**Kick-off: long-endurance folding quadcopter**

Police, security and relief teams want to watch a site from the air for a whole shift and sometimes carry a small parcel to it. The quadcopters they own land after half an hour. We will build a quadcopter drone that stays up for an hour and folds for the back of a car. Plan for 100 a year. It is a premium product: endurance counts for more than cost.

Targets:
- One hour of hover on one charge without payload, with a reserve left for landing.
- A payload of 2 kg, for at least 30 min. It hangs underneath, up to 150 mm wide and 120 mm high.
- At most 5.5 kg ready to fly, without payload.
- Full thrust of at least 1.7 times the loaded weight, for gusts.
- Folded without tools, blades on, it fits a case of 850 x 450 x 370 mm inside.
- Battery and payload hold at 2 g sideways.
- A level landing at 2 g with the payload does no damage.
- Dry weather, up to 35 °C.
- Control, telemetry and video over 10 km.
- It senses obstacles 10 m ahead and gives a night picture of the ground below.
- The battery is changed by hand in the field. A motor is changed without opening the body.

Our customers' chargers serve six-cell packs of 22.2 V nominal, so the battery must be one of these.

Choice of processes and suppliers is open. Tell me early about any target that rests on an estimate.

# The design

The hour in the air settles most of this aircraft, so I start with the energy. A six-cell pack of 27 Ah holds 22.2 x 27 = 599 Wh. With 15 % kept for landing, 509 Wh remain, so hover may take about 510 W.

I begin with a mass budget of 4.3 kg. The parts add up to more: 3.62 kg for the body with battery, and 4 x 0.304 kg for arms, collars and rotors, make 4.84 kg. Leads add 0.14 kg. I size everything for 4.98 kg, and for 6.98 kg with payload.

Each rotor then lifts 12.2 N. On a 17-inch disc (432 mm) an ideal rotor needs 72 W for that, so four need about 290 W. I assume 59 % through blades, motors and controllers, which gives 492 W, plus 18 W for the electronics: 510 W. With 15-inch blades the rotor share grows by 17/15, the total is 576 W, and the flight ends at 53 min. So it is 17 inches.

The battery chemistry follows the same way. Ordinary lithium polymer at about 200 Wh/kg would weigh 3 kg for this energy and take the aircraft to 6 kg, over the limit. A semi-solid pack stores the same in 2 kg.

**Thrust and motors**

The rotors stand at x = ±335 and y = ±300 mm, so neighbouring discs clear each other by at least 168 mm. I want 33 N from each at full power: 132 N against a loaded weight of 68.5 N, or 1.9 times. That takes 0.7 N·m at 6,100 rpm. A direct-drive 340 rpm/V outrunner gives 0.77 N·m at 28 A, where its controller limits it. Loaded hover needs 17.1 / 33 x 0.7 = 0.36 N·m, under the rated 0.43. Four motors and the electronics draw 114 A at most. The pack gives 150 A peak and its plug 120 A.

The blades fold, and they are bought in balanced carbon pairs. At full speed a 17 g blade, its centre taken at 100 mm from the axis, pulls 0.017 x 0.1 x 639² = 690 N. So each pivot screw is held on both sides, between a hub plate and a bridge of 7075 aluminium, each 3 mm thick.

**Folding four long arms**

Arms that hang down are the obvious fold. But from hinge pin to tube end is 305 mm, and the arm axis stands 263 mm above the ground. The legs would have to grow, and the case with them. Folding level, with the front and rear arms of one side turned toward each other, fails too: their hinges are about 320 mm apart and each arm is 277 mm long to the motor.

So all four turn the same way round, by 110 degrees. Two lie along the hull and two across its ends, and one set of hinge parts serves every corner. Folded with the blades back, it measures about 755 x 400 x 328 mm.

A pin alone would let the arm rattle. I put a collar over the joint that works as a union nut. Its flange pulls on the stub, its M24 x 1.5 thread pulls on the tongue, and two metal faces close on each other. Six or seven turns by hand free it, and it then slides back off the joint. Flight loads go through the faces and the collar. The pin only guides the fold, in bronze bushes, with disc springs for friction.

Full thrust bends the joint with 33 N x 285.5 mm = 9.4 N·m. The faces bear out to 10.6 mm from the middle, so it takes about 890 N of pull to keep them from tipping open. I estimate 500 to 1,000 N from a hand-tight collar. Loaded hover (4.9 N·m) takes 460 N, too near the low end to rely on, and full thrust is covered only when the collar is done up hard. On a fresh pack the motors can reach their 0.77 N·m, so about 36 N of thrust, and that takes 980 N. So a hand lever that snaps over centre must pull the joint shut in place of the thread, set at assembly safely above 980 N and held by a catch. Its parts have to be worked out, and their weight will cost flight time.

The arm is a bought carbon tube, 20 mm square with a 1 mm wall. At the first screw holes, 235 mm from the motor, it sees 7.8 N·m on a section modulus of 361 mm³: 21 MPa, even if the tongue inside helped nothing. The three phase leads run inside in a braided sleeve, past the hinge's round lug. A fold draws 18 mm through a nylon guide, and a shock cord pulls it back. A plug pocketed in the tube's end lets a motor be changed there.

**A frame that is also an air duct**

A printed shell can't hold four such arms stiffly. The frame is two 2 mm phenolic laminate plates, 24 mm apart, with a milled aluminium block at each corner. One arm brings 33 x 345 = 11.4 N·m. Over 26 mm between the plates' mid-planes that is a pair of 440 N forces, or 110 N on each of four M3 screws and 18 MPa under them.

Two bent aluminium rails close the sides. The closed bay is just what the four speed controllers need: air passes the deck, comes down at the tail, runs forward through their fins, and a 30 mm fan blows it out through the floor. A baffle shuts the easiest ways round them.

Autopilot, computer and radio sit on the upper plate, the autopilot on soft dampers. The satellite receiver and compass stand on a post above the tail, and the heavy supply leads below are twisted. The aerials hang from the tail in an inverted V, clear of the plates. A lidar of 12 m range looks out of the nose, and a low-light camera looks down through the chin.

**Slung load and legs**

I could sink the pack in the hull, but the 31.5 mm shell would need another 74 mm of depth, and the payload would still want its own hanger. I sling the pack in a cradle of 1.2 mm aluminium sheet, open at the tail. It slides in, drops behind a heel and takes two straps. Four M4 studs under the bed carry the payload.

Carbon legs, 14 mm across and splayed 22 degrees, leave 136 mm under the straps. They meet in one milled yoke, where their bending moments cancel. At 2 g each skid takes 68.5 N. At the socket, 83 mm inboard, that is 5.7 N·m and 46 MPa in the tube.

**Making 100 a year**

No mould pays at this number. Hull, canopy and small fittings are sintered in PA12 nylon. Plates are routed, the sheet parts laser-cut and bent, and the joints turned and milled. Sheet parts carry clinched nuts where a spanner can't reach.

The frame is built on the hull's floor, then board and controllers, cradle and legs. Each arm is finished on the bench, pushed into its block and pinched by one M4 screw. The deck closes the bay and the canopy follows, with four screws. Propellers wait until calibration is done.

**Check against the brief**

The model that follows has neither the levers at the arm joints yet nor the weight saving that pays for them; I release nothing for flight until it has both.

- One hour: just missed once the levers are on. The sum gives 60 min with the landing reserve, but no other margin, and each 100 g of levers takes off nearly 2 min. As much weight must come off elsewhere before release; where has to be worked out with the levers, and the hour is to be tested first.
- 2 kg for 30 min: about 37 min by the same sum; to be tested. The room below is met: 136 mm for a height of 120, and about 200 mm between the legs at the payload's top for a width of 150.
- Mass: met before the levers, with 4.98 kg of the 5.5 allowed, though above my own budget. The levers may add 0.52 kg at most.
- Thrust: missed until the levers are on. At 1.7 times the loaded weight a rotor lifts 29.1 N, which takes 29.1 x 285.5 / 10.6 = 780 N of pull in its joint, and a hand-tight collar may give only 500 N. The motors are to be tested: I estimate 1.9 times, but that needs 20.5 V at the motors, so near the end of a charge it will be less.
- Case: met as modelled, with about 755 x 400 x 328 mm in 850 x 450 x 370. The levers must be drawn to fit in there too.
- 2 g sideways: to be tested. Pack and payload push with about 80 N. The bed's upturned front must carry this in its own plane; I estimate that the side walls alone would yield at about 50 N.
- Level landing at 2 g: to be tested. The leg holds: its 46 MPa compare with several hundred for woven carbon. So does the yoke: 68.5 N x 113.5 mm = 7.8 N·m, on 11 x 8 mm beside its slot, give 66 MPa, and 6061-T6 yields at about 275. But I have no sum for the printed fittings at the skids, and that must be worked out before release. A landing on one skid's end is harsher still. Under the yoke's and cradle's screws the 1.5 mm nylon floor could creep, and slack screws could drop pack and payload. So each screw passes an aluminium bush 1.5 mm long, pressed into the floor, which takes the clamping.
- 35 °C: to be tested. I estimate controllers near 100 °C with payload. Their maker has to say what they bear; if it is less, the fan or the fins must grow. The thinner air also takes about 12 W more in hover, over a minute of the hour, which the weight saving must win back as well. The vents are open, so rain is ruled out.
- 10 km link: the radio is rated for 15 km; to be tested in place.
- Obstacles and night picture: to be tested. The lidar is rated for 12 m, but dark surfaces and bright sun may shorten that.
- Battery and motor changes: met. The pack's straps and plug open by hand, and the motor is unbolted and unplugged at the tube's end, outside the body.
- Cost: not costed.

The arm joints worry me most, since with the collars as modelled safety at full thrust depends on a hand. I'll measure the pull on the first joint with its lever before anything flies.

design.py (build123d, millimetres) builds the pieces and their assembly, and ends with product, the parts list, where each made piece names the folder of its shop programs. Its other words: bodies: what moves as one, the first standing still; joins: how the copies of a body hold; joints: a tree, each at 0 in the pose drawn; stops: copies that meet at the end of a range; cables: drawn only; order: each copy with the way it comes from, and how far; show: about six seconds of the product at work; carries: the load of its use; yearly: how many are made in a year; spec: the ratings, loads, sizes and flows of such a product; drives: what moves each axis; tools: tool points with their payload; balances: it walks, flies, swims or balances. Part 1 of 4:

FILE: design.py
"""Long-endurance quadcopter with folding arms and folding propellers. The nose points to -y."""
import functools
import math

from build123d import *


# ---------------------------------------------------------------- layout
ROTOR_X, ROTOR_Y = 335, 300
ARM_Z, ARM_SWEEP = 263, 30                       # height of the arms' axes; their angle to the x axis
CORNERS = [(1, -1), (1, 1), (-1, 1), (-1, -1)]   # arms 1 to 4: front right, rear right, rear left, front left
ROTOR_POSE = [43, -44, 35, -27]
ROTOR_SPIN = [-1, 1, -1, 1]                      # red hubs turn clockwise, black ones against it
HINGE_REACH = 277                                # hinge pin to rotor axis
WALL_REACH = 326                                 # hull wall to rotor axis
BLOCK_REACH = 345                                # middle of the root block to rotor axis
CLEAR = {2.5: 2.7, 3: 3.2, 4: 4.3}       # close clearance holes
PRINTED_HOLE = {2.5: 3, 3: 3.5, 4: 4.6}          # the same in printed pieces
HEAD_HOLE, PINCH_HEAD_HOLE = 6.6, 7.6            # an M3 head passes the hull's floor, and an M4 head the upper plate
FLOOR_BUSH_D, FLOOR_BUSH_GRIP = 7, 0.04          # pressed into the hull's floor, to take the clamping of yoke and cradle
PITCH = {2.5: 0.45, 3: 0.5, 4: 0.7}
EDGE_BREAK, LEAD_IN, MOUTH = 0.2, 0.4, 0.6       # chamfers on thin walls, on small and on large fits

# ---------------------------------------------------------------- hull and centre frame
HULL_Z, HULL_H, HULL_WALL, HULL_FLOOR = 247.5, 31.5, 1.5, 1.5
NOSE_Y, TAIL_Y = -189, 172
HULL_NOSE = [(21, NOSE_Y), (29, -177.8), (66, -113.7)]
HULL_WAIST = [(69.5, -88), (66, -60), (57.5, -30), (53, 0), (52, 28)]
HULL_TAIL = [(52, 66), (52.8, 88), (56, 107), (60, 124.1), (32.3, TAIL_Y)]
NOSE_WALL = 5                                    # round the rangefinder's window
HULL_EDGE, CHIN_NICK_X, CHIN_NICK = 0.6, 16.5, 1.5   # the bevel round the chin; two nicks in it under the window
BOSS_R, BOSS_TIP_R, BOSS_L, BOSS_PLAY = 13.5, 10.2, 6, 0.6
GUSSET_R, GUSSET_L, GUSSET_T = 14.5, 8, 1.6
VENT_Y, VENT_W, VENT_L, VENT_PITCH, VENTS = 112, 3, 22, 6, 4   # air inlets in the floor
CHEEK_VENT_X, CHEEK_VENT_Y, CHEEK_VENT_L = 58, -86, 36   # two more under each cheek, for the deck
BELLY_Y, BELLY_W, BELLY_L = 60, 70, 74           # windows in the floor, which the lower plate closes
TAIL_VENTS, GRILLE_BAR, GRILLE_BARS = 5, 1.2, 4  # inlets in the tail; bars under the fan
PLATE_T = 2
PLATE_EDGE = [(33.5, 160), (54.5, 123.6), (54.5, 116), (49, 96)]   # one quarter of both centre plates
PLATE_R = 3
BLOCK_L, BLOCK_W, BLOCK_H, BLOCK_R = 22, 30, 24, 2
BLOCK_HOLES = [(x, y) for x in (-7, 7) for y in (-12, 12)]
BLOCK_THREAD, BLOCK_LIP = 8, 1.5                 # the stub stops on the lip
PINCH_Y, PINCH_THREAD, NOTCH_Y, NOTCH_D = 10.4, 7, 10.7, 5   # the M4 screw across the block's slit lies in a notch of the stub
KEY_X, KEY_D, KEY_L, KEY_PLAY = -6.5, 3, 5, 0.04   # a dowel in the block clocks the stub by a slot
DOWEL_GRIP = 0.02                                # a dowel's hole is reamed that much under
LOWER_Z = HULL_Z + HULL_FLOOR
BAY_Z = LOWER_Z + PLATE_T
UPPER_Z = BAY_Z + BLOCK_H
DECK_Z = UPPER_Z + PLATE_T
RIM_Z = HULL_Z + HULL_H
STANDOFF_AF = 5.5
CANOPY_POSTS = [(sx * 32, sy * 147) for sx, sy in CORNERS]
RAIL_X, RAIL_EDGE, RAIL_L, RAIL_NUT_X = 37.2, 49.3, 220, 44.5   # the rails reach the root blocks, and wall the air duct
RAIL_CRADLE, RAIL_FLOOR, RAIL_YOKE, RAIL_UPPER = (-94, 94), (-40, 40), (-5.5, 5.5), (-94, -56, -20, 20, 56, 94)   # y of the rails' screws
BAR_SIDE, BAR_L, BAR_HOLES = 8, 90, RAIL_FLOOR + RAIL_YOKE
RAIL_LOWER = RAIL_CRADLE + BAR_HOLES
DUCT_X, DUCT_W, DUCT_L = 33, 7, 21               # cable ways in the upper plate
DECK_WINDOWS = [(128, 26, 50), (-146, 30, 20)]   # y, width, length: the deck's air comes down by the first

# ---------------------------------------------------------------- canopy
CANOPY_WALL, CANOPY_INSET = 1.3, 0.6
# Rows: y, then (x, height over the rim) of the brow, the shoulder, the ridge and the edge of the middle panel.
CANOPY_NOSE = [(-188.4, (19.8, 4.2), (19.2, 5.8), (18.2, 6.7), (16.5, 7)),
               (-185, (20.3, 7.7), (19.7, 9.3), (18.7, 10.2), (17, 10.5)),
               (-177.8, (26, 11.3), (25.4, 12.9), (24.4, 13.8), (22.7, 14.1)),
               (-164.5, (36, 18), (35.4, 19.6), (34.4, 20.5), (32.7, 20.8)),
               (-137, (51, 19), (41, 25.5), (28, 33.3), (26.3, 34.5)),
               (-113.7, (64.5, 18.5), (52, 27.5), (31.5, 36.8), (29.8, 38))]
CANOPY_HEAD = [CANOPY_NOSE[-1],
               (-88, (68.3, 17), (54, 29), (34.5, 41), (32.8, 41.5)),
               (-60, (64, 18), (49.5, 36.5), (34.5, 45), (33, 43.2)),
               (-30, (55, 21), (47, 40.5), (34, 46.5), (32.6, 44)),
               (0, (51.5, 25), (46, 42), (33.5, 47), (32, 44.4)),
               (28, (51, 26), (46, 42.5), (33, 47), (31.5, 44.5))]
CANOPY_TAIL = [CANOPY_HEAD[-1],
               (66, (51.3, 27), (47, 41), (35, 44), (33, 42.5)),
               (88, (55, 27), (49, 37), (38, 37), (28, 28)),
               (107, (64, 27.5), (54, 34), (42, 31.5), (24, 14)),
               (115, (70, 25.5), (57, 33), (44, 30.5), (24, 14)),
               (124.1, (73, 25), (59, 31.5), (46, 29.5), (24, 14)),
               (143, (73, 23.5), (60, 29.5), (48, 27.5), (24, 14)),
               (158, (68, 22), (59, 26.5), (49, 25), (24.5, 10.3)),
               (171.4, (60, 19.5), (56, 22.7), (50, 22.4), (25, 7))]   # the two horns
REAR_DECK = CANOPY_TAIL[3][4][1]
SCREW_SEATS = {-1: 21, 1: 11}                    # front and rear screw seats over the rim
EYE_D, EYE_L, EYE_FLOOR, EYE_TURN, EYE_RIM_W, EYE_RIM_H = 6.6, 12, 24, 20, 1.2, 0.8
GILLS = [((1, 14.5), (22, 5.5)), ((10, 14.5), (31, 5.5))]   # ends of the cheek slots: along the wall from the cheek, height
GILL_W, GILL_PAD = 1.8, 4.6                      # the wall is thicker behind them
SEAM_Y, SEAM_X, SEAM_W, SEAM_DEPTH = -2, 34, 0.6, 0.3   # a fine seam across each shoulder, from the ridge down
PUCK_Y, PUCK_Z, PUCK_D, PUCK_H, PUCK_SEAM_Z, PUCK_SEAM = 128, 315, 48, 13, 7, 0.5
MAST_D, MAST_FOOT_D, MAST_SCREW_X = 18, 24, 6
MAST_WAY_W, MAST_WAY_L = 6, 14.5                 # passes the puck's plug
MAST_H = PUCK_Z - RIM_Z - REAR_DECK

# ---------------------------------------------------------------- folding joint: x runs outward from the hinge pin
# The collar is a union nut: its flange pulls on the stub's shoulder and its thread on the tongue, which draws the two butt faces together.
NECK_D, NECK_BORE, NECK_LEAD, FIT = 18, 14, 1.6, 0.03
BARREL_D, SHOULDER_X, BUTT_X = 22, -17.5, -8.5
LOCK_THREAD, LOCK_PITCH, LOCK_TURNS = 24, 1.5, 12   # six turns in the thread; the rest of its way the collar slides
THREAD_FROM, TUBE_X = -4.5, 8.5                  # the tongue's thread ends at the shoulder for the tube
BLOCK_X = HINGE_REACH - BLOCK_REACH
STUB_END = BLOCK_X - BLOCK_L / 2 + BLOCK_LIP
STUB_BORE_END, TONGUE_BORE_END, TONGUE_BORE = -15, 14, 15.5
FOLD = 110                                       # all arms fold the same way round: two along the hull, two across its ends
PIN_D, PIN_L, PIN_Y, PIN_PLAY = 4, 15, 6, 0.05   # ISO 8734 dowel, fast in the ears; it turns in the lug's bushes
EYE_BORE, HINGE_BUSH_L, HINGE_FLANGE_D, HINGE_FLANGE_T = 5.5, 3.3, 8, 0.5
DISC_D, DISC_BORE, DISC_T, DISC_H = 8, 4.2, 0.4, 0.45   # DIN 2093 A 8 as fitted: two of 210 N give 0.3 N m of friction
LUG_T, LUG_END, LUG_NOSE, LUG_NOSE_R = 7, 5.2, (-0.6, 5.1), 5.6   # in a fold the leads wrap the nose at three diameters
STOP_R, STOP_EDGE = 4.4, 10.15                   # the fold's stop: the lug's edge from the pin; the tongue's land ends under the thread's root
FORK_W = LUG_T + 2 * (HINGE_FLANGE_T + DISC_H)
FORK_R, FORK_X, FORK_Y, EAR_RELIEF = 20, 5.5, 2.5, 3   # the floor of the tongue's fork is flat as far as FORK_Y, then round
STUB_WAY_D, STUB_WAY_Y, WAY_EDGE, WAY_D, WAY_Y = 7, -4.5, 0.3, 8.8, -3.3   # the phase leads' ways through stub and tongue
GUIDE_D, GUIDE_BORE, GUIDE_END, GUIDE_FLANGE_D, GUIDE_FLANGE_T, GUIDE_MOUTH_R = 8.5, 6.8, 17, 10.6, 1.2, 1   # lines the tongue's way
BRAID_D, BRAID_Y, BRAID_END, CORD_D, CORD_Z = 5.9, -4, 62, 2, 6.3   # the leads' braided sleeve and its return cord
GROMMET_BORE, GROMMET_L, GROMMET_GRIP = 5.5, 6, 0.3   # grips the braid in the stub's mouth
RING_X, RING_CORD, RING_GROOVE_D, RING_GROOVE_W = -20.8, 1.5, 20.4, 2   # in the collar's flange
SPIGOT_AF, SPIGOT_NOSE, SPIGOT_END = 17.8, 2.5, 69
COLLAR_MOUTH, COLLAR_END, COLLAR_D, COLLAR_GRIP_D, COLLAR_GRIP_L = -26.5, 7, 28.5, 30.5, 9
COLLAR_MOUTH_D, COLLAR_MOUTH_L = 25.5, 3.5
COLLAR_PLAY, FLANGE_BORE, COLLAR_RELIEF_X, COLLAR_RELIEF_W, COLLAR_RELIEF_D = 0.1, 18.2, -5.5, 3, 24.4
COVES, COVE_R, COVE_DEPTH = [-3.2, -7.3, -11.4, -15.5], 1.5, 0.8
FLUTES, FLUTE_R, FLUTE_DEPTH = 20, 2, 0.6
TUBE, TUBE_WALL, TUBE_R, TUBE_TIP = 20, 1, 1.5, 27.5
TUBE_END = HINGE_REACH + TUBE_TIP
SLEEVE, SLEEVE_END, SLEEVE_R, SLEEVE_PLAY = 24, 77, 2, 0.3
SLEEVE_SCREWS = [(42, 5), (62, -5)]
JOINT_SCREWS = [(x, side * y) for x, y in SLEEVE_SCREWS for side in (1, -1)]   # tube and tongue take the sleeve either way up
RIB_X, RIB_PITCH, RIB_W, RIB_L, RIB_H = 17.5, 3.6, 2.6, 8, 1   # two short ribs on the sleeve

# ---------------------------------------------------------------- arm tip, motor and propeller
SEAT_L, SEAT_T, SEAT_PAD_L, SEAT_PAD_W, SEAT_BORE, SEAT_BOLT_X = 54, 3, 26.5, 26.5, 9, 23
MOTOR_SINK_D = 6.8                               # countersink for ISO 10642 M3
PLUG_L, PLUG_PLAY, PLUG_RIB, LEAD_SLOT = 53, 0.3, 8, 11   # the insert in the tube's end; its slot takes three shrunk solder joints
POCKET_Y, POCKET_PLAY = 3, 0.35                  # the floor of its pocket
SPACER_D, SPACER_HOLE, SPACER_L = 5, 5.2, TUBE - TUBE_WALL   # the spacers come in through the lower wall, and clamp the upper one
MR30_W, MR30_H, MR30_PITCH, MR30_NOSE, MR30_GRIP, MR30_SOCKET_L = 11.5, 5.2, 3.5, 5, 8, 10   # AMASS MR30
PAIR_X, PAIR_Y, PAIR_L = 2, POCKET_Y + POCKET_PLAY + MR30_H / 2, MR30_SOCKET_L + MR30_GRIP   # the motor's socket and plug
SLACK_FROM, SLACK_STEP, SLACK_Y, SLACK_BENDS = 86, 16, 9.5, 9
TIE_X, TIE_W, TIE_T = 17.5, 2.5, 1
MOTOR_D, MOTOR_H, MOTOR_PCD, SHAFT_D = 52, 25, 25, 4   # foot: four M3 on a 25 circle
CAN_FROM, CAN_TO, CAN_WALL, SPOKES, BELL_HUB_R = 3.5, 20, 1, 6, 10
STATOR_D, STATOR_FROM, STATOR_H, SLOTS, POLES = 46, 7, 8, 18, 24
FOOT_T, STEM_D, STEM_H, BEARING_Z = 3, 12, 19.5, (1.5, 15.5)
MOTOR_HOLES = [(sx * MOTOR_PCD / 8 ** 0.5, sy * MOTOR_PCD / 8 ** 0.5) for sx, sy in CORNERS]
MOTOR_Z = ARM_Z + TUBE / 2 + SEAT_T
HUB_Z = MOTOR_Z + MOTOR_H
HUB_SCREW_Y, PIVOT_X, PIVOT_D = 6, 24, 3         # bell: two M3 at 12 and a pilot of 4
HUB_T, HUB_W, HUB_D, HUB_BLEND, HUB_SLOT_X, HUB_SLOT_L, HUB_SLOT_W = 3, 11, 20, 5, 14, 9, 4.5
NUT_SEAT_W, NUT_SEAT_L, NUT_SEAT_DEPTH = 5.6, 9, 1.5   # holds the pivot's nut by its flats, and leaves three turns of the screw past it
HUB_EDGE, BRIDGE_CORNERS = 0.6, (2, 4)           # the bevel on both plates; the inner and outer corners of the bridge's ends
BRIDGE_T, BRIDGE_W, BRIDGE_END_L, BRIDGE_END_W, BRIDGE_BLEND = 3, 6.2, 15, 8.5, 2.3
BRIDGE_PAD_L, BRIDGE_PAD_W, BRIDGE_NOTCH_D = 18, 8.5, 6.2   # the hub's screws pass its two notches
WASHER_T, ROOT_T, ROOT_R, ROOT_PAD_X, ROOT_PAD_R = 0.5, 5, 7, 9, 9.5
BUSH_D, BUSH_L = 4, ROOT_T + 2 * WASHER_T        # the pivot screw clamps the bush, and a wave washer the blade
BLADE_Z = HUB_T + WASHER_T + ROOT_T / 2
BRIDGE_Z = HUB_T + BUSH_L
# Rows: distance from the pivot, y and z of the leading edge, y and z of the trailing edge, thickness, camber. The pitch is 7 inches.
BLADE_ROWS = [(4, 5, 0, -5, 0, 3, 0), (9, 8, 0, -7.5, -0.2, 3.3, 0), (14, 11, 0.3, -11.5, -2, 3.4, 0.3), (20, 13, 0.8, -19, -6.3, 3.6, 0.9),
              (26, 14.5, 1.2, -24.5, -9.6, 3.7, 1.4), (36, 15, 1.4, -27, -12.4, 3.7, 1.7), (56, 14.6, 1, -23.7, -12.2, 3.4, 1.7),
              (91, 13.3, -0.6, -17, -8.1, 2.8, 1.3), (141, 11.7, -1.6, -11, -5.5, 2.1, 0.9), (194, 9.8, -2.2, -7, -4.4, 1.4, 0.6)]
BLADE_L, BLADE_STEP, BLADE_CORNER = 192, 5, 3
AEROFOIL = [(0, 0), (0.05, 0.5), (0.16, 0.87), (0.35, 1), (0.6, 0.78), (0.82, 0.4), (1, 0)]   # share of the chord, of the thickness
BLADE_EDGE = 0.3                                 # the trailing edge's thickness

# ---------------------------------------------------------------- landing gear: lengths run up the leg from the skid's axis
SKID_X, SKID_L, LEG_D, LEG_WALL, LEG_SPLAY = 158, 340, 14, 1, 22
PAD_D, PAD_BORE, PAD_L, PAD_R = 28, 13.5, 90, 3
SKID_Z = PAD_D / 2
LEG_FROM, LEG_TO, LEG_PLAY = 8, 247, 0.05
SOCKET_FROM, SOCKET_W, SOCKET_MOUTH, YOKE_W, YOKE_T, YOKE_BLEND = 222, 17.5, 0.5, 20, 8, 8
YOKE_SLOT_L, YOKE_SLOT_W, YOKE_ARCH_X = 66, 9, 58
LEG_BOLT, SLIT_W, SLIT_R = (-10.5, 227), 1.5, 25   # the pinch bolt, beside and along the leg; the saw cut that it closes
TEE_D, TEE_H, TEE_L, TEE_GAP, TEE_WEB, TEE_SCREW_Y, TEE_SCREW_Z = 19, 33, 38, 1, 5.5, 12.5, 13

# ---------------------------------------------------------------- battery and cradle
CRADLE_W, CRADLE_Z, CRADLE_FRONT, CRADLE_REAR, SHEET_T, BEND_R = 76, 138, -112, 103, 1.2, 1.2
CRADLE_H, BEND_OUT = HULL_Z - CRADLE_Z, BEND_R + SHEET_T
TAB_Y, TAB_RELIEF = CRADLE_FRONT - BEND_OUT, 1.5   # the tabs' front face
CRADLE_FLANGE_X, CRADLE_FLANGES = 51, [(-108, -70), (70, CRADLE_REAR)]
YOKE_NOTCH_W, YOKE_NOTCH_H = 26, 10
TAB_X, TAB_FROM, TAB_TO = 24, 42, 101            # heights over the cradle's underside
STOP_W, STOP_TO = 70, 107
APRON_SCREWS, TAB_SCREWS = ([(x, z) for x in (-29, 29)] for z in (49, 68))
STOP_SCREWS = APRON_SCREWS + TAB_SCREWS
SIDE_WINDOWS, WINDOW_L, BRACE_W = (-72, -6, 60), 56, 7
LOW_WINDOW, HIGH_WINDOW = (36, 50), (82, 24)     # height and depth; the low ones are braced
FLARE_FROM, FLARE_TO, FLARE_L, FLARE_ANGLE = 18, 66, 8, 30   # guides the pack in
APRON_TO, HEEL_RISE, RAMP_L, RAMP_BEND = 56, 8.5, 9, 120   # the bed's front; the heel behind the pack, and the ramp up to it
LIP_SCREWS, BED_W = [(x, y) for x in (-29, 29) for y in (-100, -6, 88)], 68
PAYLOAD_HOLES = [(sx * 15, sy * 35) for sx, sy in CORNERS]   # four M4 studs for the payload
STUD_D, STUD_L = 4, 10
CLINCH_HOLE, BENT_HOLE = 4.2, 3.8                # for self-clinching nuts; for M3 across a bend
BED_Z = CRADLE_Z + SHEET_T
APRON_Y = TAB_Y + 2 * SHEET_T                    # its inner face
MAT_W, MAT_L, MAT_T = 50, 196, 5
GUARD_W, GUARD_H, GUARD_Z, GUARD_T, GUARD_SKIN, GUARD_RIB, GUARD_CELLS = 70, 77, 43.5, 3, 1, 1.2, 4   # covers the front's nuts
GUARD_PAD, GUARD_PAD_X = 6, 29                   # its feet on the sides' tabs
BUFFER_W, BUFFER_H = 68, 72
BATTERY_W, BATTERY_L, BATTERY_H = 70, 204, 74
PULL_W, PULL_L, PULL_H, PULL_T, PULL_Z = 20, 24, 14, 1.2, 22   # the pack's webbing loop
BATTERY_Y = APRON_Y + GUARD_T + MAT_T + BATTERY_L / 2
BATTERY_Z = BED_Z + SHEET_T + MAT_T
STRAP_Y, STRAP_W, STRAP_T = (SIDE_WINDOWS[0], SIDE_WINDOWS[-1]), 16, 2
BATTERY_LIFT = 8                                 # to pass over the heel
INLET_Y, INLET_W, INLET_L, INLET_SCREW_X, INLET_POLE_X = 147, 22, 11, 16, 5.5   # XT90 panel socket
INLET_FLANGE_T, INLET_MOUTH, INLET_TOP, INLET_GRIP = 2.5, -15.5, 12, 18   # heights over the lower plate; the plug's grip

# ---------------------------------------------------------------- electrics
LIDAR_W, LIDAR_H, LIDAR_L, LIDAR_Z, LIDAR_R, LIDAR_SCREW_X, LIDAR_SCREW_Y = 35, 17, 21, 266.5, 3.5, 10, 12
CAMERA_Y, CAMERA_W, CAMERA_Z, CAMERA_SCREW_X, LENS_D = -146, 24, 256, 9.5, 12
BOARD_W, BOARD_L, BOARD_T, BOARD_R, BOARD_Z = 72, 50, 1.6, 3, 255
BOARD_HOLES = [(sx * 15.25, sy * 15.25) for sx, sy in CORNERS]   # M3 on a 30.5 square
BOARD_BOSS_D, BOARD_TOP = 8, BOARD_Z + BOARD_T
MAIN_PADS = [(-INLET_POLE_X, 16), (INLET_POLE_X, 16)]
XT30_X, XT30_Y, XT30_POLE, XT30_Z = 26.5, 18, 2.5, 2.6   # XT30 sockets on the board
XT30_PINS_Y, XT30_HOLE, MAIN_HOLE = 13.5, 1.9, 4.4
RAIL_SOCKET_X = 32
RAIL_SOCKETS, RADIO_SOCKET = [(RAIL_SOCKET_X, 0), (-RAIL_SOCKET_X, -6)], (-RAIL_SOCKET_X, 5)   # 5 V for autopilot and computer; 12 V
ESC_X, ESC_Y, ESC_W, ESC_L, ESC_H, ESC_LEAD_X = 20, 78, 28, 44, 22, 14
FINS, FIN_T, FIN_H, ESC_PORT_Z = 10, 1, 8, 7.5   # the controllers' fins fill the duct
ESC_HOLES = [(0, -14), (0, 14)]
FAN_Y, FAN_W, FAN_H, FAN_BORE, FAN_HOLES = -116, 30, 10, 28, [(-12, -12), (12, 12)]
BAFFLE_W, BAFFLE_T, BAFFLE_PLAY, BAFFLE_NOTCH, FAN_LEAD_X = 39, 1.2, 0.3, 2.2, 6   # shuts the duct between the front root blocks
TRAY_W, TRAY_L, TRAY_Z, DAMPER_HOLE = 54, 86, 285, 6
DAMPERS = [(sx * 20, sy * 36) for sx, sy in CORNERS]
PILOT_W, PILOT_L, PILOT_H = 44, 62, 13
PILOT_Z = TRAY_Z + PLATE_T
PILOT_PORTS = [(13, -24), (13, 24), (-13, 24), (-13, -24), (13, 0), (-13, -12), (13, -12), (13, 12), (-13, 12)]
COMPUTER_Y, COMPUTER_W, COMPUTER_L, COMPUTER_H = -78, 65, 56, 11
COMPUTER_HOLES = [(sx * 29, sy * 24.5) for sx, sy in CORNERS]   # M2.5 at 58 x 49
COMPUTER_PORTS = [(-22, 20), (22, 20), (26, 4), (0, -21), (10, -21)]   # supply, autopilot, radio, camera, fan
RADIO_Y, RADIO_W, RADIO_L, RADIO_H, COAX_X = 70, 50, 40, 14, 16
RADIO_HOLES = [(sx * 20, sy * 10) for sx, sy in CORNERS]
RADIO_SUPPLY, RADIO_PORTS = (-19, -14), [(8, -14), (19, -14)]   # 12 V; autopilot, computer
AERIAL_X, AERIAL_Z, AERIAL_L, AERIAL_SPLAY = 22, 268, 100, 30   # they hang from the tail in a V
SMA_D, SMA_PITCH, SMA_AF, SMA_L, SMA_GRIP, SMA_PLUG_L, SMA_NUT_T = 6.35, 0.706, 8, 10, 5, 14, 1.8   # SMA, 1/4-36
SIGNAL_PORT, SUPPLY_PORT = (3.6, 7), (5, 6)      # 5 V and signals; 12 V: neither plug enters the other's socket
PORT_DEPTH, SIGNAL_PLUG_H = 4, 7
PLUG_GRIP = 0.04                                 # a plug's nose is that much wider than its socket
PHASE_D, PHASE_PITCH, SIGNAL_D, COAX_D, BRANCH_D, MAIN_D = 2.4, 2.45, 1.6, 1.8, 2.8, 4.6
TWIST_FROM, TWIST_TO, TWIST_R, TWISTS = (136, 258), (52, 266), 2.8, 2   # the main leads' twisted stretch: y and z of its ends

UP = (Align.CENTER, Align.CENTER, Align.MIN)
DOWN = (Align.CENTER, Align.CENTER, Align.MAX)
FLIP = Rot(180, 0, 0)


# ================================================================ places
def arm_frame(k, reach, z=ARM_Z):
    """On arm k, `reach` inside its rotor axis, with x outward."""
    sx, sy = CORNERS[k]
    heading = sy * (ARM_SWEEP if sx > 0 else 180 - ARM_SWEEP)
    return Pos(sx * ROTOR_X, sy * ROTOR_Y, z) * Rot(0, 0, heading) * Pos(-reach, 0, 0)


def on_rails(places):
    return [(x, y) for x in (RAIL_NUT_X, -RAIL_NUT_X) for y in places]


ARMS = range(4)
JOINT = [arm_frame(k, HINGE_REACH) for k in ARMS]
SLEEVES = [joint * (FLIP if sx < 0 else Pos()) for joint, (sx, _) in zip(JOINT, CORNERS)]   # turned over on the left
BLOCK = [arm_frame(k, BLOCK_REACH) for k in ARMS]
TIP = [arm_frame(k, 0) for k in ARMS]
MOTOR = [arm_frame(k, 0, MOTOR_Z) for k in ARMS]
HUB = [Pos(sx * ROTOR_X, sy * ROTOR_Y, HUB_Z) * Rot(0, 0, pose) for (sx, sy), pose in zip(CORNERS, ROTOR_POSE)]
PIVOT = [[hub * Rot(0, 0, turn) * Pos(PIVOT_X, 0, 0) for turn in (0, 180)] for hub in HUB]
LEG = [Rot(0, 0, turn) * Pos(SKID_X, 0, SKID_Z) * Rot(0, -LEG_SPLAY, 0) for turn in (0, 180)]
BLOCK_SCREWS = [tuple((block * Pos(x, y)).position)[:2] for block in BLOCK for x, y in BLOCK_HOLES]
PINCH_SCREWS = [tuple((block * Pos(0, PINCH_Y)).position)[:2] for block in BLOCK]
FRAME_SCREWS = BLOCK_SCREWS + CANOPY_POSTS
CRADLE_SCREWS, YOKE_HOLES = on_rails(RAIL_CRADLE), on_rails(RAIL_YOKE)
ESC_SCREWS = [(sx * ESC_X + x, sy * ESC_Y + y) for sx, sy in CORNERS for x, y in ESC_HOLES]
FAN_SCREWS = [(x, FAN_Y + y) for x, y in FAN_HOLES]
INLET_SCREWS = [(x, INLET_Y) for x in (-INLET_SCREW_X, INLET_SCREW_X)]
CAMERA_SCREWS = [(x, CAMERA_Y) for x in (-CAMERA_SCREW_X, CAMERA_SCREW_X)]
LIDAR_SCREWS = [(x, NOSE_Y + LIDAR_SCREW_Y) for x in (-LIDAR_SCREW_X, LIDAR_SCREW_X)]


def mirrored(half):
    return [(-x, y) for x, y in reversed(half)]


def turned(profile, axis=Axis.Z):
    """The section of a round piece: (radius, z) about Z, or (x, radius) about X."""
    with BuildSketch(Plane.XZ if axis == Axis.Z else Plane.XY) as section:
        with BuildLine():
            Polyline(*profile, close=True)
        make_face()
    return section.sketch


def bore_profile(d, start, end):
    """A drilled bore along X, with its lead-in at `start` and the drill's point beyond `end`."""
    way, r = math.copysign(1, end - start), d / 2
    return [(start, r + LEAD_IN), (start + way * LEAD_IN, r), (end, r), (end + way * r * math.tan(math.radians(20)), 0)]


# ================================================================ hull and canopy
def hull_plan(inset=0):
    with BuildSketch() as plan:
        with BuildLine():
            Polyline(*mirrored(HULL_NOSE), *HULL_NOSE)
            Polyline(HULL_WAIST[-1], *HULL_TAIL, *mirrored(HULL_TAIL), mirrored(HULL_WAIST)[0])
            Spline(HULL_NOSE[-1], *HULL_WAIST)
            Spline(*mirrored([HULL_NOSE[-1], *HULL_WAIST]))
        make_face()
        if inset:
            offset(amount=-inset, kind=Kind.INTERSECTION)
    return plan.sketch


def arm_boss():
    """The flared root round a stub, with four gussets; x runs outward from the hull's wall."""
    with BuildPart() as boss:
        with BuildSketch():
            with BuildLine():
                Polyline((0, BOSS_R), (-1, BOSS_R), (-1, 0), (BOSS_L, 0), (BOSS_L, BOSS_TIP_R))
                RadiusArc((BOSS_L, BOSS_TIP_R), (0, BOSS_R), BOSS_L + 1.5)
            make_face()
        revolve(axis=Axis.X)
        for plane in (Plane.XY, Plane.XZ):
            with BuildSketch(plane):
                side = [(-1, GUSSET_R), (0, GUSSET_R), (GUSSET_L, BOSS_TIP_R - 0.2)]
                Polygon(*[(x, -y) for x, y in side], *reversed(side), align=None)
            extrude(amount=GUSSET_T / 2, both=True)
    return boss.part


def make_hull():
    lidar_seat = LIDAR_Z - LIDAR_H / 2 - HULL_Z
    boss, room = arm_boss(), hull_plan(HULL_WALL)
    with BuildPart() as hull:
        extrude(hull_plan(), amount=HULL_H)
        chamfer([e for e in hull.edges().group_by(Axis.Z)[0] if e.center().Y < HULL_NOSE[-1][1]], HULL_EDGE)
        with Locations((-CHIN_NICK_X, NOSE_Y), (CHIN_NICK_X, NOSE_Y)):
            Box(CHIN_NICK, 2 * CHIN_NICK, 2 * CHIN_NICK, mode=Mode.SUBTRACT)
        with BuildSketch(Plane.XY.offset(HULL_FLOOR)):
            add(room)
            with Locations((0, NOSE_Y)):
                Rectangle(2 * LIDAR_W, 2 * NOSE_WALL, mode=Mode.SUBTRACT)
        extrude(amount=HULL_H, mode=Mode.SUBTRACT)
        for k in ARMS:
            with Locations(arm_frame(k, WALL_REACH, ARM_Z - HULL_Z)):
                add(boss)
                Cylinder((NECK_D + BOSS_PLAY) / 2, 2 * GUSSET_L + 2, rotation=(0, 90, 0), mode=Mode.SUBTRACT)
        # nose window and the pillars under the rangefinder
        with BuildSketch(Plane.XZ.offset(-NOSE_Y)):
            with Locations((0, LIDAR_Z - HULL_Z)):
                RectangleRounded(LIDAR_W + 0.6, LIDAR_H + 0.6, LIDAR_R)
        extrude(amount=-NOSE_WALL, mode=Mode.SUBTRACT)
        with Locations(*LIDAR_SCREWS):
            Cylinder(3.5, lidar_seat, align=UP)
            Cylinder(PRINTED_HOLE[2.5] / 2, lidar_seat, align=UP, mode=Mode.SUBTRACT)
        # camera pillars and their screw holes
        with Locations(*CAMERA_SCREWS):
            Cylinder(2.7, CAMERA_Z - HULL_Z, align=UP)
        with Locations(*[(x, y, CAMERA_Z - HULL_Z) for x, y in CAMERA_SCREWS]):
            Hole(0.85, 6.5)
        # insulating posts of the power board, bored for heat-set inserts
        with Locations(*BOARD_HOLES):
            Cylinder(BOARD_BOSS_D / 2, BOARD_Z - HULL_Z, align=UP)
        with Locations(*[(x, y, BOARD_Z - HULL_Z) for x, y in BOARD_HOLES]):
            Hole(2, 5.5)
        # the fan's grille
        with BuildSketch():
            with Locations((0, FAN_Y)):
                Circle(FAN_BORE / 2)
                with GridLocations(VENT_PITCH, 0, GRILLE_BARS, 1):
                    Rectangle(GRILLE_BAR, FAN_W, mode=Mode.SUBTRACT)
        extrude(amount=HULL_FLOOR, mode=Mode.SUBTRACT)
        # screw holes, battery inlet, air inlets and windows in the floor; the screws of frame, yoke and cradle clamp no nylon
        with BuildSketch():
            with Locations(*CANOPY_POSTS, *INLET_SCREWS, *FAN_SCREWS):
                Circle(PRINTED_HOLE[3] / 2)
            with Locations(*CRADLE_SCREWS, *YOKE_HOLES):
                Circle((FLOOR_BUSH_D - FLOOR_BUSH_GRIP) / 2)
            with Locations(*BLOCK_SCREWS, *on_rails(RAIL_FLOOR)):
                Circle(HEAD_HOLE / 2)
            with GridLocations(0, 2 * BELLY_Y, 1, 2):
                RectangleRounded(BELLY_W, BELLY_L, 2 * PLATE_R)
            with Locations((-CHEEK_VENT_X, CHEEK_VENT_Y), (CHEEK_VENT_X, CHEEK_VENT_Y)):
                with GridLocations(VENT_PITCH, 0, 2, 1):
                    SlotOverall(CHEEK_VENT_L, VENT_W, rotation=90)
            with Locations((0, CAMERA_Y)):
                Circle(LENS_D / 2 + 0.5)
            with Locations((0, INLET_Y)):
                RectangleRounded(INLET_W + 1, INLET_L + 1, 2)
            with Locations((0, VENT_Y)):
                with GridLocations(VENT_PITCH, 0, VENTS, 1):
                    SlotOverall(VENT_L, VENT_W, rotation=90)
        extrude(amount=HULL_FLOOR, mode=Mode.SUBTRACT)
        # air inlets and the aerials' holes in the tail
        with BuildSketch(Plane.XZ.offset(-TAIL_Y)):
            with Locations((0, HULL_H / 2)):
                with GridLocations(VENT_PITCH, 0, TAIL_VENTS, 1):
                    SlotOverall(VENT_L, VENT_W, rotation=90)
            with Locations((-AERIAL_X, AERIAL_Z - HULL_Z), (AERIAL_X, AERIAL_Z - HULL_Z)):
                Circle(SMA_D / 2 + 0.2)
        extrude(amount=HULL_WALL, mode=Mode.SUBTRACT)
    return hull.part


def rim_x(y):
    """Half the hull's width at one of the canopy's rows."""
    edge = HULL_NOSE + HULL_WAIST + HULL_TAIL
    (x0, y0), (x1, y1) = next(pair for pair in zip(edge, edge[1:]) if y <= pair[1][1])
    return x0 + (x1 - x0) * (y - y0) / (y1 - y0)


def canopy_section(row, wall):
    """The outline across the canopy at a row; with a wall, that of the room inside, which reaches below the rim."""
    y, *half = row
    points = [Vector(rim_x(y) - CANOPY_INSET, 0), *map(Vector, half), Vector(0, half[-1][1])]
    if wall:
        normals = [Vector(a.Y - b.Y, b.X - a.X).normalized() for a, b in zip(points, points[1:])]
        moved = [p + (m + n) * (wall / (1 + m.dot(n))) for p, m, n in zip(points[1:], normals, normals[1:])]
        points = [Vector(points[0].X + (wall + normals[0].Y) / normals[0].X, -1), *moved]
        y += wall if row is CANOPY_NOSE[0] else -wall if row is CANOPY_TAIL[-1] else 0
    right, left = ([Vector(s * p.X, y, p.Y) for p in points[:5]] for s in (1, -1))
    return Wire([Edge.make_line(*right[:2]), Edge.make_spline(right[1:4]), Edge.make_line(*right[3:]), Edge.make_line(right[4], left[4]),
                 Edge.make_line(left[4], left[3]), Edge.make_spline(left[3:0:-1]), Edge.make_line(left[1], left[0]), Edge.make_line(left[0], right[0])])


@functools.cache
def canopy_body(wall):
    """Faceted at the nose, the back and the tail; flowing over the head."""
    stretches = [(CANOPY_NOSE, True), (CANOPY_HEAD, False), (CANOPY_TAIL, True)]
    first, *rest = [Solid.make_loft([canopy_section(row, wall) for row in rows], ruled) for rows, ruled in stretches]
    return first.fuse(*rest)


def make_canopy():
    foot = DECK_Z - RIM_Z
    eyes = [Pos(x, y) * Rot(0, 0, -EYE_TURN if x > 0 else 180 + EYE_TURN) * Pos((EYE_L - EYE_D) / 2 - 1, 0) for x, y in CANOPY_POSTS if y < 0]
    cheeks = []
    for side in (1, -1):
        cheek, chin = (Vector(side * x, y) for x, y in (HULL_NOSE[2], HULL_NOSE[1]))
        along = (chin - cheek).normalized()
        cheeks.append(Plane(cheek, x_dir=along, z_dir=along.cross(Vector(0, 0, 1))))
    with BuildPart() as room:
        add(canopy_body(CANOPY_WALL))
        with BuildSketch(*cheeks):
            a, b = ((Vector(p) + Vector(q)) / 2 for p, q in zip(*GILLS))
            SlotCenterPoint((a + b) / 2, b + (b - a).normalized() * 2, 3 * GILL_W + 3)
        extrude(amount=GILL_PAD, both=True, mode=Mode.SUBTRACT)
        for x, y in CANOPY_POSTS:   # screw bosses
            with Locations((x, y, foot)):
                Cylinder(3.4, 50, align=UP, mode=Mode.SUBTRACT)
            with Locations((x, y, SCREW_SEATS[math.copysign(1, y)] - 3)):
                Cylinder(EYE_D / 2 + 1.5, 30, align=UP, mode=Mode.SUBTRACT)
        with BuildSketch(Plane.XY.offset(EYE_FLOOR - 2)):
            with Locations(*eyes):
                SlotOverall(EYE_L + 4.5, EYE_D + 4.5)
        extrude(amount=20, mode=Mode.SUBTRACT)
    with BuildPart() as rims:
        with BuildSketch(Plane.XY.offset(EYE_FLOOR)):
            with Locations(*eyes):
                SlotOverall(EYE_L + 1 + 2 * EYE_RIM_W, EYE_D + 1 + 2 * EYE_RIM_W)
        extrude(amount=20)
        add(Pos(0, 0, EYE_RIM_H) * canopy_body(0), mode=Mode.INTERSECT)
    with BuildPart() as seams:
        with Locations((0, SEAM_Y)):
            Box(4 * SEAM_X, SEAM_W, 50, align=UP)
            Box(2 * SEAM_X, SEAM_W, 50, align=UP, mode=Mode.SUBTRACT)
        add(canopy_body(SEAM_DEPTH), mode=Mode.SUBTRACT)
    with BuildPart() as canopy:
        add([canopy_body(0), rims.part])
        add([room.part, seams.part], mode=Mode.SUBTRACT)
        for x, y in CANOPY_POSTS:
            with Locations((x, y, foot)):
                Cylinder(3.4, -foot, align=UP)
                Cylinder(PRINTED_HOLE[3] / 2, 50, align=UP, mode=Mode.SUBTRACT)
            with Locations((x, y, SCREW_SEATS[math.copysign(1, y)])):
                Cylinder(EYE_D / 2, 30, align=UP, mode=Mode.SUBTRACT)
        with BuildSketch(Plane.XY.offset(EYE_FLOOR)):
            with Locations(*eyes):
                SlotOverall(EYE_L + 1, EYE_D + 1)
        extrude(amount=20, mode=Mode.SUBTRACT)
        # two gills in each cheek let the cooling air in
        with BuildSketch(*cheeks):
            for a, b in GILLS:
                SlotCenterPoint((Vector(a) + Vector(b)) / 2, b, GILL_W)
        extrude(amount=GILL_PAD + 1, both=True, mode=Mode.SUBTRACT)
        # the mast's seat
        with BuildSketch():
            with Locations((0, PUCK_Y)):
                SlotOverall(MAST_WAY_L, MAST_WAY_W, rotation=90)
                with GridLocations(2 * MAST_SCREW_X, 0, 2, 1):
                    Circle(PRINTED_HOLE[2.5] / 2)
        extrude(amount=REAR_DECK + 1, mode=Mode.SUBTRACT)
    return canopy.part


def make_mast():
    with BuildPart() as mast:
        revolve(turned([(0, 0), (MAST_FOOT_D / 2, 0), (MAST_FOOT_D / 2, 2), (MAST_D / 2, 5), (MAST_D / 2, MAST_H), (0, MAST_H)]), Axis.Z)
        with BuildSketch():
            SlotOverall(MAST_WAY_L, MAST_WAY_W, rotation=90)
        extrude(amount=MAST_H, mode=Mode.SUBTRACT)
        with GridLocations(2 * MAST_SCREW_X, 0, 2, 1):
            Cylinder(PRINTED_HOLE[2.5] / 2, MAST_H, align=UP, mode=Mode.SUBTRACT)
    return mast.part


# ================================================================ centre frame
def plate_plan():
    """The outline and the screw holes that both centre plates share."""
    half = [(x, -y) for x, y in PLATE_EDGE] + PLATE_EDGE[::-1]
    with BuildSketch() as plan:
        Polygon(*half, *mirrored(half), align=None)
        fillet(plan.vertices(), PLATE_R)
        with Locations(*FRAME_SCREWS):
            Circle(CLEAR[3] / 2, mode=Mode.SUBTRACT)
    return plan.sketch


def make_lower_plate():
    with BuildPart() as plate:
        extrude(plate_plan(), amount=PLATE_T)
        with BuildSketch():
            with Locations(*on_rails(RAIL_LOWER)):
                Circle(BENT_HOLE / 2)
            with Locations(*INLET_SCREWS, *FAN_SCREWS):
                Circle(CLEAR[3] / 2)
            with Locations(*ESC_SCREWS):
                Circle(CLEAR[2.5] / 2)
            with Locations(*PINCH_SCREWS):
                Circle(PRINTED_HOLE[4] / 2)
            with Locations((0, FAN_Y)):
                Circle(FAN_BORE / 2)
            with Locations(*BOARD_HOLES):
                Circle(BOARD_BOSS_D / 2 + 0.5)
            with Locations((0, CAMERA_Y)):
                RectangleRounded(CAMERA_W + 3, LENS_D + 3, PLATE_R)
            with Locations((0, INLET_Y)):
                RectangleRounded(INLET_W + 1, INLET_L + 1, 2)
            with Locations((0, VENT_Y)):
                RectangleRounded(VENTS * VENT_PITCH, VENT_L + 2, PLATE_R)
        extrude(amount=PLATE_T, mode=Mode.SUBTRACT)
    return plate.part


def make_upper_plate():
    with BuildPart() as plate:
        extrude(plate_plan(), amount=PLATE_T)
        with BuildSketch():
            with Locations(*[(x, y + COMPUTER_Y) for x, y in COMPUTER_HOLES], *[(x, y + RADIO_Y) for x, y in RADIO_HOLES]):
                Circle(CLEAR[2.5] / 2)
            with Locations(*on_rails(RAIL_UPPER)):
                Circle(BENT_HOLE / 2)
            with Locations(*DAMPERS):
                Circle(DAMPER_HOLE / 2)
            with GridLocations(2 * DUCT_X, 0, 2, 1):
                RectangleRounded(DUCT_W, DUCT_L, PLATE_R)
            with Locations(*PINCH_SCREWS):
                Circle(PINCH_HEAD_HOLE / 2)
            for y, width, length in DECK_WINDOWS:
                with Locations((0, y)):
                    RectangleRounded(width, length, 2 * PLATE_R)
        extrude(amount=PLATE_T, mode=Mode.SUBTRACT)
    return plate.part


def make_rail():
    """A channel bolted to both plates: it closes the frame to a box, which is the controllers' air duct, and takes the screws of the leg yoke and the cradle."""
    with BuildPart() as rail:
        with BuildSketch(Plane.XZ):
            with Locations((RAIL_X, BEND_OUT)):
                Rectangle(SHEET_T, BLOCK_H - 2 * BEND_OUT, align=Align.MIN)
            for z, way in ((BEND_OUT, -1), (BLOCK_H - BEND_OUT, 1)):
                add(bent_strip((RAIL_X + BEND_OUT, z), 1, way, RAIL_EDGE))
        extrude(amount=RAIL_L / 2, both=True)
        with Locations(*[(RAIL_NUT_X, y, SHEET_T) for y in RAIL_CRADLE], *[(RAIL_NUT_X, y, BLOCK_H) for y in RAIL_UPPER]):
            Hole(CLINCH_HOLE / 2, SHEET_T)
        with Locations(*[(RAIL_NUT_X, y, SHEET_T) for y in BAR_HOLES]):
            Hole(BENT_HOLE / 2, SHEET_T)
    return rail.part


def make_yoke_bar():
    """Lies in the rail as the nut of the yoke's screws, and spreads the moment of a landing on the skids' ends."""
    with BuildPart() as bar:
        Box(BAR_SIDE, BAR_L, BAR_SIDE, align=UP)
        with Locations(*[(0, y, BAR_SIDE) for y in BAR_HOLES]):
            Hole(3 / 2)
    return bar.part


def make_tray():
    with BuildPart() as tray:
        with BuildSketch():
            RectangleRounded(TRAY_W, TRAY_L, 6)
            RectangleRounded(TRAY_W / 2, TRAY_L / 2, PLATE_R, mode=Mode.SUBTRACT)
            with Locations(*DAMPERS):
                Circle(DAMPER_HOLE / 2, mode=Mode.SUBTRACT)
        extrude(amount=PLATE_T)
    return tray.part


def make_fan_baffle():
    """Lies on the fan, and walls off the nose and the gap between the front controllers, so that the fan draws through their fins."""
    wall_y = -FAN_W / 2 - BAFFLE_PLAY
    with BuildPart() as baffle:
        with BuildSketch(Plane.XY.offset(FAN_H)):
            with Locations((0, wall_y)):
                Rectangle(FAN_W + 2 * BAFFLE_PLAY, FAN_W + 2 * BAFFLE_PLAY, align=(Align.CENTER, Align.MIN))
            Circle(FAN_BORE / 2, mode=Mode.SUBTRACT)
            with Locations(*FAN_HOLES):
                Circle(PRINTED_HOLE[3] / 2, mode=Mode.SUBTRACT)
        extrude(amount=BAFFLE_T)
        with BuildSketch(Plane.XZ.offset(-wall_y)):
            with Locations((0, BLOCK_H / 2)):
                Rectangle(BAFFLE_W, BLOCK_H - 2 * BAFFLE_PLAY)
            with Locations((FAN_LEAD_X, 0)):
                SlotOverall(2 * FAN_H, BAFFLE_NOTCH, rotation=90, mode=Mode.SUBTRACT)
        extrude(amount=BAFFLE_T)
        with Locations((0, -wall_y, FAN_H)):
            Box(2 * ESC_X - ESC_W, BAFFLE_T, BLOCK_H - BAFFLE_PLAY - FAN_H, align=(Align.CENTER, Align.MAX, Align.MIN))
    return baffle.part

def make_root_block():
    """A slit clamp for the stub's neck, with a lip to stop it and a dowel's hole to clock it."""
    with BuildPart() as block:
        with BuildSketch():
            RectangleRounded(BLOCK_L, BLOCK_W, BLOCK_R)
            with Locations((0, PINCH_Y)):
                Circle(4 / 2, mode=Mode.SUBTRACT)
        extrude(amount=BLOCK_H / 2, both=True)
        end, r = BLOCK_L / 2, NECK_D / 2
        bore = [(-end, 0), (-end, NECK_BORE / 2), (BLOCK_LIP - end, NECK_BORE / 2), (BLOCK_LIP - end, r), (end - MOUTH, r), (end, r + MOUTH), (end, 0)]
        revolve(turned(bore, Axis.X), Axis.X, mode=Mode.SUBTRACT)
        Box(BLOCK_L, BLOCK_W, SLIT_W, align=(Align.CENTER, Align.MIN, Align.CENTER), mode=Mode.SUBTRACT)
        with Locations((0, PINCH_Y, BLOCK_H / 2)):
            Hole(CLEAR[4] / 2, BLOCK_H - PINCH_THREAD)
        with Locations((KEY_X, 0, BLOCK_H / 2)):
            Hole((KEY_D - DOWEL_GRIP) / 2, KEY_L)
        with Locations(*BLOCK_HOLES):
            Cylinder((3 - PITCH[3]) / 2, BLOCK_H, mode=Mode.SUBTRACT)
        for side in (Pos(), FLIP):
            with Locations(*[side * Pos(x, y, BLOCK_H / 2) for x, y in BLOCK_HOLES]):
                Cylinder(3 / 2, BLOCK_THREAD, align=DOWN, mode=Mode.SUBTRACT)
    return block.part


# ================================================================ folding joint
def lug_plan():
    """The stub's lug: a round nose for the leads, and a straight edge for the fold's stop."""
    with BuildSketch() as lug:
        with Locations(LUG_NOSE):
            Circle(LUG_NOSE_R)
            Rectangle(LUG_NOSE[0] - BUTT_X, 2 * LUG_NOSE_R, align=(Align.MAX, Align.CENTER))
        with Locations((0, PIN_Y + STOP_R)):
            Rectangle(BARREL_D, BARREL_D, align=(Align.CENTER, Align.MIN), mode=Mode.SUBTRACT)
    return lug.sketch


STUB_OUTSIDE = [(STUB_END, (NECK_D - FIT) / 2 - MOUTH), (STUB_END + NECK_LEAD, (NECK_D - FIT) / 2), (SHOULDER_X, (NECK_D - FIT) / 2),
                (SHOULDER_X, BARREL_D / 2 - LEAD_IN), (SHOULDER_X + LEAD_IN, BARREL_D / 2), (LUG_END, BARREL_D / 2)]
KEY_SLOT_X, KEY_SLOT_W = BLOCK_X + KEY_X + LEAD_IN, KEY_D + KEY_PLAY   # the middle of the slot's round end


def make_stub():
    lug = lug_plan()
    with BuildPart() as waste:
        with Locations((BUTT_X, 0, 0)):
            Box(BARREL_D, 2 * BARREL_D, 2 * BARREL_D, align=(Align.MIN, Align.CENTER, Align.CENTER))
        extrude(lug, amount=LUG_T / 2, both=True, mode=Mode.SUBTRACT)
    with BuildPart() as stub:
        revolve(turned([*STUB_OUTSIDE, (LUG_END, 0), *reversed(bore_profile(NECK_BORE, STUB_END, STUB_BORE_END))], Axis.X), Axis.X)
        add(waste.part, mode=Mode.SUBTRACT)
        with Locations(Pos(BUTT_X, STUB_WAY_Y, 0) * Rot(0, 90, 0)):
            CounterSinkHole(STUB_WAY_D / 2, STUB_WAY_D / 2 + WAY_EDGE, BUTT_X - STUB_BORE_END + LEAD_IN, counter_sink_angle=90)
        with Locations((0, PIN_Y)):
            Cylinder(EYE_BORE / 2, BARREL_D, mode=Mode.SUBTRACT)
        with Locations((BLOCK_X, NOTCH_Y)):
            Cylinder(NOTCH_D / 2, BARREL_D, mode=Mode.SUBTRACT)
        with BuildSketch():
            SlotCenterPoint((STUB_END, 0), (KEY_SLOT_X, 0), KEY_SLOT_W)
        extrude(amount=NECK_D, mode=Mode.SUBTRACT)
    return stub.part


HINGE_BUSH_OUTSIDE = [(-HINGE_BUSH_L, (EYE_BORE + FIT) / 2 - EDGE_BREAK), (EDGE_BREAK - HINGE_BUSH_L, (EYE_BORE + FIT) / 2), (0, (EYE_BORE + FIT) / 2),
                      (0, HINGE_FLANGE_D / 2), (HINGE_FLANGE_T, HINGE_FLANGE_D / 2)]   # z, radius


def make_hinge_bush():
    """Pressed into the lug from each side; its flange is the disc spring's friction face."""
    r = (PIN_D + PIN_PLAY) / 2
    with BuildPart() as bush:
        revolve(turned([(r, -HINGE_BUSH_L), *[p[::-1] for p in HINGE_BUSH_OUTSIDE], (r, HINGE_FLANGE_T)]), Axis.Z)
    return bush.part


STOP_FACE = Pos(0, PIN_Y) * Rot(0, 0, 90 - FOLD) * Pos(STOP_R, 0)   # the tongue's land that meets the lug's edge; y runs along it
TONGUE_OUTSIDE = [(BUTT_X, BARREL_D / 2 - LEAD_IN), (BUTT_X + LEAD_IN, BARREL_D / 2), (THREAD_FROM, BARREL_D / 2), (THREAD_FROM + 1, LOCK_THREAD / 2),
                  (TUBE_X - 1, LOCK_THREAD / 2), (TUBE_X, BARREL_D / 2), (SPIGOT_END - SPIGOT_NOSE, BARREL_D / 2), (SPIGOT_END, BARREL_D / 2 - SPIGOT_NOSE)]
EAR_EDGE = [(BUTT_X, PIN_Y), (BUTT_X + EAR_RELIEF, LOCK_THREAD / 2)]   # cut back, to swing past the stub's butt face


def make_tongue():
    """The fork is open on both sides, so that no face closes on the phase leads. The thread is cut away behind the stop's land."""
    with BuildPart() as tongue:
        revolve(turned([*TONGUE_OUTSIDE, *bore_profile(TONGUE_BORE, SPIGOT_END, TONGUE_BORE_END), (BUTT_X, 0)], Axis.X), Axis.X)
        with BuildSketch(Plane.YZ.offset(TUBE_X)):
            Circle(BARREL_D)
            Rectangle(SPIGOT_AF, SPIGOT_AF, mode=Mode.SUBTRACT)
        extrude(amount=SPIGOT_END, mode=Mode.SUBTRACT)
        with BuildSketch():
            with Locations((FORK_X - FORK_R, FORK_Y - FORK_R / 2), STOP_FACE * Pos(-FORK_R, FORK_R / 2)):
                SlotCenterToCenter(FORK_R, 2 * FORK_R, rotation=90)
            with Locations((0, STOP_EDGE)):
                Rectangle(BARREL_D, BARREL_D, align=(Align.CENTER, Align.MIN))
        extrude(amount=FORK_W / 2, both=True, mode=Mode.SUBTRACT)
        with BuildSketch(Plane.XZ):   # the fork's lead-in, which presses the disc springs
            with Locations((BUTT_X, -FORK_W / 2), (BUTT_X, FORK_W / 2)):
                RegularPolygon(LEAD_IN, 4)
        extrude(amount=BARREL_D, both=True, mode=Mode.SUBTRACT)
        with BuildSketch(Plane.YZ):
            with Locations((WAY_Y, 0)):
                Circle(WAY_D / 2)
        extrude(amount=TONGUE_BORE_END, mode=Mode.SUBTRACT)
        with BuildSketch():
            Polygon(*EAR_EDGE, (BUTT_X, LOCK_THREAD / 2), align=None)
            with Locations((0, PIN_Y)):
                Circle((PIN_D - DOWEL_GRIP) / 2)
            with Locations(*JOINT_SCREWS):
                Circle(2.5 / 2)
        extrude(amount=BARREL_D, both=True, mode=Mode.SUBTRACT)
    return tongue.part


def make_lead_guide():
    """Lines the tongue's way, where the braid slides; its mouth is rounded in the plane of the fold."""
    front, r = FORK_X - GUIDE_FLANGE_T, GUIDE_BORE / 2
    with BuildPart() as mouth:
        with BuildSketch():
            with BuildLine():
                RadiusArc((front, r + GUIDE_MOUTH_R), (front + GUIDE_MOUTH_R, r), -GUIDE_MOUTH_R)
                Polyline((front + GUIDE_MOUTH_R, r), (front + GUIDE_MOUTH_R, 0), (front, 0), (front, r + GUIDE_MOUTH_R))
            make_face()
        revolve(axis=Axis.X)
        Box(2 * GUIDE_END, GUIDE_FLANGE_D, GUIDE_BORE + 2 * EDGE_BREAK, mode=Mode.INTERSECT)
    with BuildPart() as guide:
        revolve(turned([(front, r), (front, GUIDE_FLANGE_D / 2), (FORK_X, GUIDE_FLANGE_D / 2), (FORK_X, GUIDE_D / 2), (GUIDE_END, GUIDE_D / 2), (GUIDE_END, r)], Axis.X), Axis.X)
        fillet(guide.edges().group_by(Axis.X)[-1], LEAD_IN)
        Box(2 * GUIDE_END + 1, 2 * GUIDE_FLANGE_D, (GUIDE_D + FORK_W) / 2, mode=Mode.INTERSECT)
        add(mouth.part, mode=Mode.SUBTRACT)
    return guide.part


GRIP_END, FLANGE_X, COLLAR_BORE = COLLAR_MOUTH + COLLAR_GRIP_L, COLLAR_MOUTH + COLLAR_MOUTH_L, BARREL_D + COLLAR_PLAY
COLLAR_OUTSIDE = [(COLLAR_MOUTH, COLLAR_GRIP_D / 2 - 0.7), (COLLAR_MOUTH + 0.7, COLLAR_GRIP_D / 2), (GRIP_END - 1, COLLAR_GRIP_D / 2),
                  (GRIP_END, COLLAR_D / 2), (COLLAR_END - LEAD_IN, COLLAR_D / 2), (COLLAR_END, COLLAR_D / 2 - LEAD_IN)]
COLLAR_FLANGE = [(SHOULDER_X, COLLAR_BORE / 2), (SHOULDER_X, FLANGE_BORE / 2 + LEAD_IN), (SHOULDER_X - LEAD_IN, FLANGE_BORE / 2), (FLANGE_X, FLANGE_BORE / 2)]


def make_collar():
    thread_end = COLLAR_RELIEF_X + COLLAR_RELIEF_W
    inside = [(COLLAR_END, LOCK_THREAD / 2 + LEAD_IN), (COLLAR_END - LEAD_IN, LOCK_THREAD / 2), (thread_end, LOCK_THREAD / 2), (thread_end, COLLAR_RELIEF_D / 2),
              (COLLAR_RELIEF_X, COLLAR_RELIEF_D / 2), (COLLAR_RELIEF_X, COLLAR_BORE / 2), *COLLAR_FLANGE, (FLANGE_X, COLLAR_MOUTH_D / 2), (COLLAR_MOUTH, COLLAR_MOUTH_D / 2)]
    with BuildPart() as collar:
        revolve(turned(COLLAR_OUTSIDE + inside, Axis.X), Axis.X)
        with Locations((RING_X, 0, 0)):
            Cylinder(RING_GROOVE_D / 2, RING_GROOVE_W, rotation=(0, 90, 0), mode=Mode.SUBTRACT)
        with BuildSketch():
            with Locations(*[(x, COLLAR_D / 2 - COVE_DEPTH + COVE_R) for x in COVES]):
                Circle(COVE_R)
        revolve(axis=Axis.X, mode=Mode.SUBTRACT)
        for x, to, d in ((COLLAR_MOUTH, GRIP_END, COLLAR_GRIP_D), (COLLAR_END, COVES[0], COLLAR_D)):
            with BuildSketch(Plane.YZ.offset(x)):
                with PolarLocations(d / 2 - FLUTE_DEPTH + FLUTE_R, FLUTES):
                    Circle(FLUTE_R)
            extrude(amount=to - x, mode=Mode.SUBTRACT)
    return collar.part


def make_sleeve():
    with BuildPart() as sleeve:
        with BuildSketch(Plane.YZ.offset(TUBE_X)):
            RectangleRounded(SLEEVE, SLEEVE, SLEEVE_R)
            RectangleRounded(TUBE + SLEEVE_PLAY, TUBE + SLEEVE_PLAY, TUBE_R, mode=Mode.SUBTRACT)
        extrude(amount=SLEEVE_END - TUBE_X)
        chamfer([e for face in sleeve.faces().filter_by(Axis.X) for e in face.edges()], LEAD_IN)
        with Locations(*SLEEVE_SCREWS):
            Cylinder(PRINTED_HOLE[2.5] / 2, SLEEVE, mode=Mode.SUBTRACT)
        with BuildSketch(Plane.XY.offset(SLEEVE / 2), Plane.XY.reverse().offset(SLEEVE / 2)):
            with Locations((RIB_X, 0)):
                with GridLocations(RIB_PITCH, 0, 2, 1):
                    SlotOverall(RIB_L, RIB_W, rotation=90)
        extrude(amount=RIB_H)
    return sleeve.part


def make_arm_tube():
    with BuildPart() as tube:
        with BuildSketch(Plane.YZ.offset(TUBE_X)):
            RectangleRounded(TUBE, TUBE, TUBE_R)
            RectangleRounded(TUBE - 2 * TUBE_WALL, TUBE - 2 * TUBE_WALL, TUBE_R - TUBE_WALL, mode=Mode.SUBTRACT)
        extrude(amount=TUBE_END - TUBE_X)
        with Locations(*JOINT_SCREWS):
            Cylinder(CLEAR[2.5] / 2, 2 * TUBE, mode=Mode.SUBTRACT)
        with Locations((HINGE_REACH - SEAT_BOLT_X, 0), (HINGE_REACH + SEAT_BOLT_X, 0)):
            Cylinder(CLEAR[3] / 2, TUBE, align=UP, mode=Mode.SUBTRACT)
            Cylinder(SPACER_HOLE / 2, TUBE, align=DOWN, mode=Mode.SUBTRACT)
    return tube.part
